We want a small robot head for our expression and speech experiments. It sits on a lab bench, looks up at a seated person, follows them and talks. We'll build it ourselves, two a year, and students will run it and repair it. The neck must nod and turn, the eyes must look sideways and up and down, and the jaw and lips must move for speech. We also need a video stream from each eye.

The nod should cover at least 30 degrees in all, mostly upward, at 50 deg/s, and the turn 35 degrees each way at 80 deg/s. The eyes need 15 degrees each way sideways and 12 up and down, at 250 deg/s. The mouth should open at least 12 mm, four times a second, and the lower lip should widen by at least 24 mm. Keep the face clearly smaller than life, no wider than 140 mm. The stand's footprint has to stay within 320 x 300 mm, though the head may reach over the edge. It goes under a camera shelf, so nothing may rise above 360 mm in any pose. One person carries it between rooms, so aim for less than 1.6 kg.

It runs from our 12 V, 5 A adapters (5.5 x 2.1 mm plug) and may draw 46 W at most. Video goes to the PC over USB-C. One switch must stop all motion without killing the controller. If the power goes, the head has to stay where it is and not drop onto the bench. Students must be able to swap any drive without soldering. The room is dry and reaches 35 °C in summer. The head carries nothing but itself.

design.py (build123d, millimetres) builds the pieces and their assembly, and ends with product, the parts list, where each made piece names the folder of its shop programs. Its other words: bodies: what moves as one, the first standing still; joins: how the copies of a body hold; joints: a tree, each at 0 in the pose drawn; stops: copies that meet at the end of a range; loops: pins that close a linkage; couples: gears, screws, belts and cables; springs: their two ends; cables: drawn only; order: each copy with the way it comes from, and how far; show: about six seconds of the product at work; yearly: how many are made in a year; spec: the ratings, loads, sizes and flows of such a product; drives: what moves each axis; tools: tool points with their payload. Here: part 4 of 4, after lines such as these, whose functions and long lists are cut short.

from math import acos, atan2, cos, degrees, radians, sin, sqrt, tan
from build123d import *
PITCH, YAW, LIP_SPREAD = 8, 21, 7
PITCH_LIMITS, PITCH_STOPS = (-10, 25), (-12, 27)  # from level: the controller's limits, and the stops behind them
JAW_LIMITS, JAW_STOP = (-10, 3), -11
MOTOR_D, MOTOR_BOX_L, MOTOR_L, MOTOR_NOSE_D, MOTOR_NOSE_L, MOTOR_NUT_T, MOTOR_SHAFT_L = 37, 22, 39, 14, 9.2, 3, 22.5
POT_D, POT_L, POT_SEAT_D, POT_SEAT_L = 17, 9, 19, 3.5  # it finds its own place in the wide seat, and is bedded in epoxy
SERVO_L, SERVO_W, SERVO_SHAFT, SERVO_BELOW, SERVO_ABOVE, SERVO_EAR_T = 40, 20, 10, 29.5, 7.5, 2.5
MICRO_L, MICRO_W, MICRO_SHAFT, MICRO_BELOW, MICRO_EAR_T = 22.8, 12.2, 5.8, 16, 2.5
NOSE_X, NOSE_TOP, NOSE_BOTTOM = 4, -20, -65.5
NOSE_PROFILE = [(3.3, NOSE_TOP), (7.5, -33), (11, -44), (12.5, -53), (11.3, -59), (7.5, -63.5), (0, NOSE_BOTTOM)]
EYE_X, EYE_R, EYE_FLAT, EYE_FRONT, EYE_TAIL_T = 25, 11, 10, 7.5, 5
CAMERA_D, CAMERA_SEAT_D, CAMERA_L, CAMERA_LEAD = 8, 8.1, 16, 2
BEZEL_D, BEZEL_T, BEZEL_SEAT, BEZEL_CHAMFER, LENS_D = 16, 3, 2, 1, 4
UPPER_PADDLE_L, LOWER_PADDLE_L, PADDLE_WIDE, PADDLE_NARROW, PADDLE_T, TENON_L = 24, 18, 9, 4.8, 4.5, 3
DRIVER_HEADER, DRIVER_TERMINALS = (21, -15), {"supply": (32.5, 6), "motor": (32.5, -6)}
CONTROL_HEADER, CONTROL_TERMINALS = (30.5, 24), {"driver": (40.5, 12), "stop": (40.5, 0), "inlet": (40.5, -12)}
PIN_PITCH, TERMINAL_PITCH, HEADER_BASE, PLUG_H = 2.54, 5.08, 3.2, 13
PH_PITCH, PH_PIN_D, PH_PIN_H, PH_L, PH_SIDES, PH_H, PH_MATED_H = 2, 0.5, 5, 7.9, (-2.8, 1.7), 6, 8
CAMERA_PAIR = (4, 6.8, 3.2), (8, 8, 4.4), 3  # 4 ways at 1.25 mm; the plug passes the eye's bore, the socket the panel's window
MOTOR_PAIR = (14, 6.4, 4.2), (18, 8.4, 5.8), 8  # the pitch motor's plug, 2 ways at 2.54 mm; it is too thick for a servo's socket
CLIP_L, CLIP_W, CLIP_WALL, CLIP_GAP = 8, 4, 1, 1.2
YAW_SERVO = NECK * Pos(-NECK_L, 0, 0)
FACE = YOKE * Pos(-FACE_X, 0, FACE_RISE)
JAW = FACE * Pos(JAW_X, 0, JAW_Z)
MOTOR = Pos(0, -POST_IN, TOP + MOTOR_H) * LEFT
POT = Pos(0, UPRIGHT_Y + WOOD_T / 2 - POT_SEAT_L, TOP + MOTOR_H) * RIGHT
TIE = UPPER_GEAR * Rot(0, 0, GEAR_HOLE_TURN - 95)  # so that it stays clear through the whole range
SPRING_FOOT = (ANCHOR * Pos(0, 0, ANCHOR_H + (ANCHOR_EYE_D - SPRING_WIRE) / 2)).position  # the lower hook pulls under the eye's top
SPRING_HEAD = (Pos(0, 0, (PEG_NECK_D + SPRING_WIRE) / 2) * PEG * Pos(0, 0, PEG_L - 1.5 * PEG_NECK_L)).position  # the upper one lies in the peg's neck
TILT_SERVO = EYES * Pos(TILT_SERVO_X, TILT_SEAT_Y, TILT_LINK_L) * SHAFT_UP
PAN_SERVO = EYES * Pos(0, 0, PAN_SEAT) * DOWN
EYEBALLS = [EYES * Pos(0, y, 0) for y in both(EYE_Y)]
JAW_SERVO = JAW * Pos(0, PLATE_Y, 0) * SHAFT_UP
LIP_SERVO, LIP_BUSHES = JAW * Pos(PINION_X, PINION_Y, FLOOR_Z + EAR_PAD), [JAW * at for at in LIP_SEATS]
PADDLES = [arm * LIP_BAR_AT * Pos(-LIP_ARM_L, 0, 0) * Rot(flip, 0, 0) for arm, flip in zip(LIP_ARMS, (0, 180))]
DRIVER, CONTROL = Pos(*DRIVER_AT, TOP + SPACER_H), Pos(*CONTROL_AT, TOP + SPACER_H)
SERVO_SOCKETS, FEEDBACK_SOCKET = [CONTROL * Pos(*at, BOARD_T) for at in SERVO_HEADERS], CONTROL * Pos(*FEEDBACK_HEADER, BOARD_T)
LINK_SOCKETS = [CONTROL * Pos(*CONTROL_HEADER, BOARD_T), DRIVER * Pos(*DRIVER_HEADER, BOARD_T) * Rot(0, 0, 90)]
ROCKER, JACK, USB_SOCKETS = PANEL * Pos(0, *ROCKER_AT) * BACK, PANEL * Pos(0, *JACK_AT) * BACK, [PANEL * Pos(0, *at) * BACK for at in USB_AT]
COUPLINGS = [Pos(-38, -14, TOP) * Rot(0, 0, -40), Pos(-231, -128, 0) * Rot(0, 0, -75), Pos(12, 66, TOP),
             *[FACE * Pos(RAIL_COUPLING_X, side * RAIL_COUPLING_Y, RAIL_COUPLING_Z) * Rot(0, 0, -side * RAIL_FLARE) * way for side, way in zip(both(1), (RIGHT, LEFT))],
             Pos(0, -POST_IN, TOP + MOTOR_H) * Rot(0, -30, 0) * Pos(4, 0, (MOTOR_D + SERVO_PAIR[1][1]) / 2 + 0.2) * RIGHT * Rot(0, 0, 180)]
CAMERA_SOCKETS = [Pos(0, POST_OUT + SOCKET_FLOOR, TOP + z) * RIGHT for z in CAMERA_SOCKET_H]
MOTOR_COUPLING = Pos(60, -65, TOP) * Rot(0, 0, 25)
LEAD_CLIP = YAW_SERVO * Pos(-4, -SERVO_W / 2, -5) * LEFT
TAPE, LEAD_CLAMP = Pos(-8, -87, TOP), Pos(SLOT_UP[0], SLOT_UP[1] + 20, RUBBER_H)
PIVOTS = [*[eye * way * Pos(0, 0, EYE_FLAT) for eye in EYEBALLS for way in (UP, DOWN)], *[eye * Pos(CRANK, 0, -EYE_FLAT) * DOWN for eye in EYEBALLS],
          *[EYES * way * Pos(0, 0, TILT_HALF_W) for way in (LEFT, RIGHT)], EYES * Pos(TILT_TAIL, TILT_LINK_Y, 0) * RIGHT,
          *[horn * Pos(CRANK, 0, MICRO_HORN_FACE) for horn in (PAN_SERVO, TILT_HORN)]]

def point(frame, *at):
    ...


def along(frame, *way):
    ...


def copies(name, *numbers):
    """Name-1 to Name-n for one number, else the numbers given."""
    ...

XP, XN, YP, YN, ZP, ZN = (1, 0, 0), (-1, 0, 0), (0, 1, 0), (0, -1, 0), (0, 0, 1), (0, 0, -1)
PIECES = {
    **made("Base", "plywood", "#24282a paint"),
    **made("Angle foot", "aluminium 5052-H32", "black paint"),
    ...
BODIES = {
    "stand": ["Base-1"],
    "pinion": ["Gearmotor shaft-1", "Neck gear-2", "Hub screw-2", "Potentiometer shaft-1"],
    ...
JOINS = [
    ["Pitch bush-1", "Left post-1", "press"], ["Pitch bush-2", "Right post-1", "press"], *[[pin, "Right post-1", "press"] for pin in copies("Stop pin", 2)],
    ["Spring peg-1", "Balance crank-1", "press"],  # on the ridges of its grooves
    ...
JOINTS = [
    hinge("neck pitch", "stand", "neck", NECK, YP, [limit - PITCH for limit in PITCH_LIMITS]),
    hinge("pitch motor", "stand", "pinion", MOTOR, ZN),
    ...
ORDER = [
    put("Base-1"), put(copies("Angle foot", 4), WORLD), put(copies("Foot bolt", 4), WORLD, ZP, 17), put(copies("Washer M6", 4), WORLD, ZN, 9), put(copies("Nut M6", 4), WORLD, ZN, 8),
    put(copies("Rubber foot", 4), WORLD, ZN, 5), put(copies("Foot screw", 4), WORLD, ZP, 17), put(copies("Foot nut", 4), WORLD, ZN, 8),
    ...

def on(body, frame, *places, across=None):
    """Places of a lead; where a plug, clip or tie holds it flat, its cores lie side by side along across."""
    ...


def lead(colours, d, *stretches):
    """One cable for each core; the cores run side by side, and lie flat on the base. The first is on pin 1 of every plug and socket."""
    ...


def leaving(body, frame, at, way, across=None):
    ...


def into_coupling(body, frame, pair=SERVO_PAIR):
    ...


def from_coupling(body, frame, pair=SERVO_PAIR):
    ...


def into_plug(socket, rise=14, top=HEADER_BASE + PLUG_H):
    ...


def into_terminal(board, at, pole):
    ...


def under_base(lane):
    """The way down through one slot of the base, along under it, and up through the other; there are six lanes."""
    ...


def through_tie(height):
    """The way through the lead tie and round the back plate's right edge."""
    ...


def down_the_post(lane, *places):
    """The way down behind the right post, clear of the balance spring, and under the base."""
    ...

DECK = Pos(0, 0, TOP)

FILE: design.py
CORE, WIRE, TERMINAL_MOUTH = 1.2, 1.9, 4.6
RED, SOOT, ORANGE, BROWN, WHITE, YELLOW = "#b3222c", "#161616", "#e2601c", "#4a2018", "#dcdcdc", "#c99a2c"
SERVO_CORES, MICRO_LEAD, CAMERA_BACK = (ORANGE, RED, BROWN), ((-MICRO_SHAFT, 0, -13), XN), CAMERA_L - BEZEL_SEAT - EYE_FRONT

# Rails
#   12 V 5 A   from the adapter at the supply jack, through the 5 A fuse; it feeds the processor module, which makes 5 V 0.1 A for the potentiometer
#   VM, 12 V   behind the stop switch, which so cuts every drive; it feeds the driver board (0.8 A) and the converter (2.9 A)
#   6 V 5 A    from the converter on the controller board, which output D4 switches, for the five servos; each has a shunt, and a resettable fuse against a short
#   5 V 0.2 A  from the computer, at the two USB sockets, for the cameras; its commands come in at the processor module's own USB socket
# Loads
#   pitch gearmotor, 0.8 A    DRV8872 on the driver board, limited to 0.9 A by its shunt, input A1; red and black wire, 0.5 mm2, down the left post and under the tape to a keyed plug on the base
#   pitch potentiometer       analogue input A0, header J9, the only JST PH; the wiper (yellow) goes to pin 1, the ends to 5 V (red) and ground (black); an open wiper reads 0 V
#   yaw servo, 2 A            header J8, fuse 2 A, input A7; its lead hangs outside the right post to a coupling on the base
#   jaw servo, 1.2 A          header J4, fuse 1.5 A, input A3; its lead hangs from the mouth to a coupling on the table, and the extension lies round the base
#   lip servo, 0.6 A          header J5, fuse 0.75 A, input A4; its lead loops under the mouth to a coupling, and the extension runs between the posts
#   eye tilt servo, 0.6 A     header J6, fuse 0.75 A, input A5; a coupling in the left rail; the extension is clipped beside the yaw axis, tied to the upper gear, and ends at a second coupling by the motor
#   eye pan servo, 0.6 A      header J7, fuse 0.75 A, input A6; a coupling in the right rail; the extension hangs in a loop behind the right post
#   two cameras, 0.1 A each   the USB sockets, whose leads end in keyed sockets in a holder on the right post
#   stop switch               terminal J2; two wires, 0.75 mm2, as from the jack to J1 and from J3 to the driver board
#   driver inputs and status  five wires from header J10, pin to pin: ground, two inputs (PWM pins D3 and D5), fault, and the motor's current
# The servos', cameras' and pitch motor's own leads are cut to length and end in keyed plugs, so each unit, and the head, comes off without soldering.
# Slack, as the length laid against the most that the ranges ask: tilt 114 against 96 from its coupling to the clip, and 91 against 83 behind the tie;
# pan 326 against 246, cameras 150 against 125, yaw 212 against 194, jaw 251 against 239, lips 228 against 193.
# All leads from the neck but the jaw's pass under the base, through the lead clamp. Each servo has its driver and its angle sensor in its case. There is no fan.
# With the power off the head stays put: the balance spring carries it, the gearmotor's drag (0.13 N m, more when driven back) holds the rest, and a relay shorts the motor.
# The controller stops the pulses and cuts the 6 V rail when a servo takes over half its stall current for 0.5 s, or over a third for 5 s.
# It brakes the pitch motor at a stall, or when the angle reads outside the stops.
CABLES = [
    *lead((WHITE, RED, SOOT), CORE, leaving("head", JAW_SERVO, (-SERVO_SHAFT, 0, -26), XN), on("head", FACE, (63, -48.5, -75.5), (63, -55.5, -83), (65, -55, -101)),
          on("stand", DECK, (-118, -89, 49), (-150, -79, 21), (-176, -73, 5), (-209, -79, -10), (-229, -95, -13)), into_coupling("stand", COUPLINGS[1])),
    *lead((WHITE, RED, SOOT), CORE, from_coupling("stand", COUPLINGS[1]), on("stand", Pos(0, 0, 1.5), (-200, -182, 0), (-130, -195, 0), (-60, -195, 0), (-25, -192, 1)),
          on("stand", DECK, (16, -172, 6), (28, -122, 30)), leaving("stand", SERVO_SOCKETS[0], (0, 0, HEADER_BASE + PLUG_H), ZP)[::-1]),
    *lead(SERVO_CORES, CORE, leaving("jaw", LIP_SERVO, *MICRO_LEAD), on("jaw", FACE, (40.4, 15.5, -147.5), (46.4, 15, -153.5), (60, 12, -154), (69, 10, -162), (79, 10, -167), (94, 12, -163)),
          on("stand", DECK, (-98, 30, 34), (-76, 50, 36), (-60, 34, 26), (-60, 9, 12)), into_coupling("stand", COUPLINGS[0])),
    *lead(SERVO_CORES, CORE, from_coupling("stand", COUPLINGS[0]), on("stand", DECK, (-16.5, -26.5, 4.5), (-14.5, -17, 7), (-12, -4, 6), (0, 0, 5.5), (16, -2, 12)),
          under_base(0), into_plug(SERVO_SOCKETS[1])),
    *lead(SERVO_CORES, CORE, leaving("head", TILT_SERVO, *MICRO_LEAD), on("head", FACE, (55, -16.5, 33), (36, -20, 32), (23, -27, 25), (25, -33, 20)), into_coupling("head", COUPLINGS[3])),
    *lead(SERVO_CORES, CORE, from_coupling("head", COUPLINGS[3]), on("head", FACE, (62, -27.5, 15), (68, -28, 7), (81, -34, 0.5), (102, -36, -6), across=ZP),
          on("head", FACE, (110, -30, -9), (111, -21, -18), (113, -10, -19), (116, -5, -11)),
          on("neck", LEAD_CLIP, *[(x, 0, CLIP_WALL + CLIP_GAP / 2) for x in (-CLIP_L / 2 - 1, -CLIP_L / 2, CLIP_L / 2, CLIP_L / 2 + 1)], across=YP),
          on("neck", DECK, (-42, -20, 173), (-41, -42, 167), (-37, -56, 163), (-24, -61, 157), (4, -60, 152)), on("neck", TIE, (25, 0, 23.4)), on("neck", DECK, (31, -52, 163), (36, -42, 162), (35, -30, 160)),
          on("stand", DECK, (27, -14, 148), (11, -21, 150.5)), into_coupling("stand", COUPLINGS[5])),
    *lead([SOOT] * 3, CORE, from_coupling("stand", COUPLINGS[5]), on("stand", DECK, (-28, -23, 124), (-21, -22, 106), (-9, -21, 86), (-2, -18, 58), (17, -2, 36)), under_base(1), into_plug(SERVO_SOCKETS[2])),
    *lead(SERVO_CORES, CORE, leaving("tilt frame", PAN_SERVO, *MICRO_LEAD), on("tilt frame", FACE, (11.5, 1, 20), (18, 7, 28)), on("head", FACE, (20, 21, 27), (24, 32, 21)), into_coupling("head", COUPLINGS[4])),
    *lead(SERVO_CORES, CORE, from_coupling("head", COUPLINGS[4]), on("head", FACE, (72, 23, 15), (88, 10, 4)), through_tie(2.6),
          on("neck", YAW_SERVO, (-24, 58, -1)), on("stand", DECK, (-46, 77, 171), (-18, 75, 165), (12, 70, 146)), down_the_post(2, (40, 60, 102), (44, 38, 62)), into_plug(SERVO_SOCKETS[3])),
    *lead(SERVO_CORES, CORE, leaving("neck", YAW_SERVO, (15, SERVO_W / 2, -12), YP), on("neck", YAW_SERVO, (12, 20, -24)),
          on("stand", DECK, (-46, 37, 110), (-31, 52, 72), (-33, 66, 22), (-12, 66, 3)), into_coupling("stand", COUPLINGS[2])),
    *lead(SERVO_CORES, CORE, from_coupling("stand", COUPLINGS[2]), on("stand", DECK, (41, 60, 3), (36, 40, 10), (25, 19, 16)), under_base(3), into_plug(SERVO_SOCKETS[4])),
    *[cable for x, colour, pin in zip((-5, 0, 5), (RED, YELLOW, SOOT), (0, -1, 1)) for cable in lead(
        [colour], 1.5, leaving("stand", POT, (x, 18, POT_L - 0.75), YP), on("stand", DECK, (x + 11, -72 + x / 3, 90)),
        on("stand", DECK * Pos(0, x / 3, 0), (32, -72, 93), (45, -72, 80), (49, -72, 57), (49, -72, 29), (64, -73, 17), (88, -82, 28)),
        into_plug(FEEDBACK_SOCKET * Pos(pin * PH_PITCH, 0, 0), top=PH_MATED_H))],
    *[cable for k, eye, inside, height in ((0, "left eye", [(58, -25, 0), (78, -20, 3), (87, -9, 2), (90, 4, -3)], -1), (1, "right eye", [(62, 25, 1), (80, 19, -2), (91, 13, -6)], -3.3)) for cable in (
        *lead([SOOT], CAMERA_LEAD, leaving(eye, EYEBALLS[k], (CAMERA_BACK, 0, 0), XP), on("head", FACE, *inside), through_tie(height),
              on("neck", YAW_SERVO, (-24, 56, -6 - 3 * k)), on("stand", DECK * Pos(0, 0, -4 * k), (-48, 72, 166), (-26, 58, 160), (-15, 39, 152)), into_coupling("stand", CAMERA_SOCKETS[k], CAMERA_PAIR)),
        *lead([SOOT], CAMERA_LEAD, from_coupling("stand", CAMERA_SOCKETS[k], CAMERA_PAIR), on("stand", CAMERA_SOCKETS[k], (16, 1, 2)), down_the_post(4 + k, (31 - 4 * k, 25, 118 - 8 * k), (29 - 3 * k, 17 + 4 * k, 62)),
              on("stand", DECK, (88 + 2 * k, -70 + 2 * k, 22 + 11 * k)), leaving("stand", USB_SOCKETS[k], (0, 0, -10), ZN)[::-1]))],
    *[cable for pole, colour, loop in ((1, SOOT, [(-16, 19, 126), (-29, 15, 117), (-24, 6, 103)]), (-1, RED, [(-17, 13, 102)])) for cable in (*lead(
        [colour], WIRE, leaving("stand", MOTOR, (-1.5, 8 * pole, -MOTOR_L - 2), XN), on("stand", DECK, *loop, (-6, -3 - pole, 97), (13, -19 - pole, 92)),
        on("stand", DECK * Pos(-pole, 0, 0), (17, -33, 58), (11, -41, 32), (2, -50, 15), (-6, -65, 3)), on("stand", TAPE, (-pole, 9, 1.1), (-pole, -9, 1.1)),
        on("stand", DECK * Pos(0, -pole, 0), (-2, -111, 1.5), (16, -113, 1.5), (42, -84, 1.5)),
        into_coupling("stand", MOTOR_COUPLING * Pos(0, -pole * PIN_PITCH / 2, 0), MOTOR_PAIR)),
        *lead([colour], WIRE, from_coupling("stand", MOTOR_COUPLING * Pos(0, -pole * PIN_PITCH / 2, 0), MOTOR_PAIR), on("stand", DECK * Pos(0, -pole, 0), (90, -52, 10), (100, -34, 30)),
              into_terminal(DRIVER, DRIVER_TERMINALS["motor"], pole)))],
    *[cable for pole, colour in ((-1, RED), (1, SOOT)) for cable in (
        *lead([colour], WIRE, leaving("stand", JACK, (2 * pole, 0, -13), ZN), on("stand", DECK * Pos(0, 0, -2 * pole), (96, -86, 32), (98, -125, 40)),
              into_terminal(CONTROL, CONTROL_TERMINALS["inlet"], pole)),
        *lead([RED], WIRE, leaving("stand", ROCKER, (3.5 * pole, 0, -17), ZN), on("stand", DECK * Pos(0, 0, -3 * pole), (97, -101, 28), (103, -124, 34)),
              into_terminal(CONTROL, CONTROL_TERMINALS["stop"], pole)),
        *lead([colour], WIRE, into_terminal(CONTROL, CONTROL_TERMINALS["driver"], pole)[::-1], on("stand", DECK * Pos(0, 0, pole), (107, -108, 37), (104, -70, 42), (102, -28, 36)),
              into_terminal(DRIVER, DRIVER_TERMINALS["supply"], pole)))],
    *[cable for pin, colour in enumerate((BROWN, RED, ORANGE, YELLOW, WHITE), -2) for cable in lead(
        [colour], 1, leaving("stand", LINK_SOCKETS[1], (pin * PIN_PITCH, 0, HEADER_BASE + PLUG_H), ZP), on("stand", DECK, (101 + 1.2 * pin, -52, 48)),
        into_plug(LINK_SOCKETS[0] * Pos(pin * PIN_PITCH, 0, 0), 24))],
]

product = {
    "name": "Desktop animatronic head",
    "yearly": 2,
    "pieces": PIECES,
    "bodies": BODIES,
    "joins": JOINS,
    "joints": JOINTS,
    "stops": [*[{"joint": "neck pitch", "at": at - PITCH, "between": ["Pitch block-1", pin]} for at, pin in zip(PITCH_STOPS, copies("Stop pin", 2))],
              {"joint": "jaw", "at": JAW_STOP, "between": ["Jaw-1", "Mouth plate-1"]}],
    "loops": [{"between": bodies, "at": point(PIVOTS[k - 1]), "axis": along(PIVOTS[k - 1])} for bodies, k in ((["tilt link", "tilt frame"], 9), (["tie bar", "left eye"], 5), (["tie bar", "right eye"], 6))],
    "couples": [{"follows": "pitch motor", "drive": "neck pitch", "ratio": -1, "between": ["Neck gear-2", "Neck gear-1"]},
                {"follows": "right lip", "drive": "lips", "ratio": -1, "between": ["Lip gear-2", "Lip pinion-1"]},
                {"follows": "left lip", "drive": "right lip", "ratio": -1, "between": ["Lip gear-1", "Lip gear-2"]}],
    # The pitch figures are the gearmotor's, less 5 % in the spur gears and, at stall, 6 % in the bridge and its shunt.
    # The head, 450 g as printed, pulls 0.47 to 0.65 N m nose down and the balance spring 0.50 to 0.56 nose up, which leaves the pitch drive 0.1 at worst;
    # the controller ramps to full speed in 0.2 s, which asks 0.055 more
    "drives": [
        {"joint": "neck pitch", "by": ["Gearmotor-1", "Gearmotor shaft-1"], "rated": 0.7, "peak": 1.4, "speed": 60},
        {"joint": "neck yaw", "by": ["Yaw servo-1", "Yaw output-1"], "rated": 0.5, "peak": 1.45, "speed": 90},
        {"joint": "eye tilt", "by": ["Micro servo-1", "Micro output-1"], "rated": 0.08, "peak": 0.25, "speed": 300},
        {"joint": "eye pan", "by": ["Micro servo-2", "Micro output-2"], "rated": 0.05, "peak": 0.16, "speed": 300},
        {"joint": "jaw", "by": ["Jaw servo-1", "Jaw output-1"], "rated": 0.3, "peak": 0.9, "speed": 200},
        {"joint": "lips", "by": ["Micro servo-3", "Micro output-3"], "rated": 0.05, "peak": 0.16, "speed": 300},
    ],
    "tools": [{"on": "Mask-1", "at": point(FACE, NOSE_X - NOSE_PROFILE[3][0], 0, NOSE_PROFILE[3][1]), "payload_kg": 0}],
    "springs": [{"copy": copy, "from": ["stand", list(SPRING_FOOT)], "to": ["neck", list(SPRING_HEAD)]} for copy in ("Balance spring-1", "Spring cord-1")],
    "cables": CABLES,
    "order": ORDER,
    "show": [
        {"move": {"eye pan": -20, "eye tilt": 8, "neck pitch": 0, "neck yaw": 0, "jaw": 0, "lips": 0}, "seconds": 0.4},
        {"move": {"neck yaw": -55, "neck pitch": -6, "eye pan": 0, "eye tilt": 0}, "seconds": 1.1},
        {"move": {"jaw": -10, "lips": 15}, "seconds": 0.35},
        {"move": {"jaw": 3, "lips": -6}, "seconds": 0.35},
        {"move": {"jaw": -8, "lips": 6, "eye pan": 20}, "seconds": 0.35},
        {"move": {"neck yaw": 12, "neck pitch": 14, "eye pan": 0, "eye tilt": -15, "jaw": 2, "lips": -4}, "seconds": 1.2},
        {"move": {"neck pitch": -12, "eye tilt": 15, "jaw": -6, "lips": 12}, "seconds": 0.9},
        {"move": {"jaw": 2, "lips": -5, "neck pitch": -4}, "seconds": 0.45},
        {"move": {"neck pitch": 0, "neck yaw": 0, "eye tilt": 0, "jaw": 0, "lips": 0}, "seconds": 0.9},
    ],
    "spec": {"grams": 1250, "volts": 12, "watts": 46,
             # The stall torques of the drives, and a stalled jaw on one lip paddle
             "loads": [*[{"joint": joint, "newton_metres": stall} for joint, stall in (("neck pitch", 1.4), ("neck yaw", 1.45), ("jaw", 0.9), ("lips", 0.16))],
                       {"on": "Lower paddle-1", "newtons": 12, "way": along(JAW, *ZN), "at": point(PADDLES[0], -PADDLE_T / 2, 0, 0)}]},
}
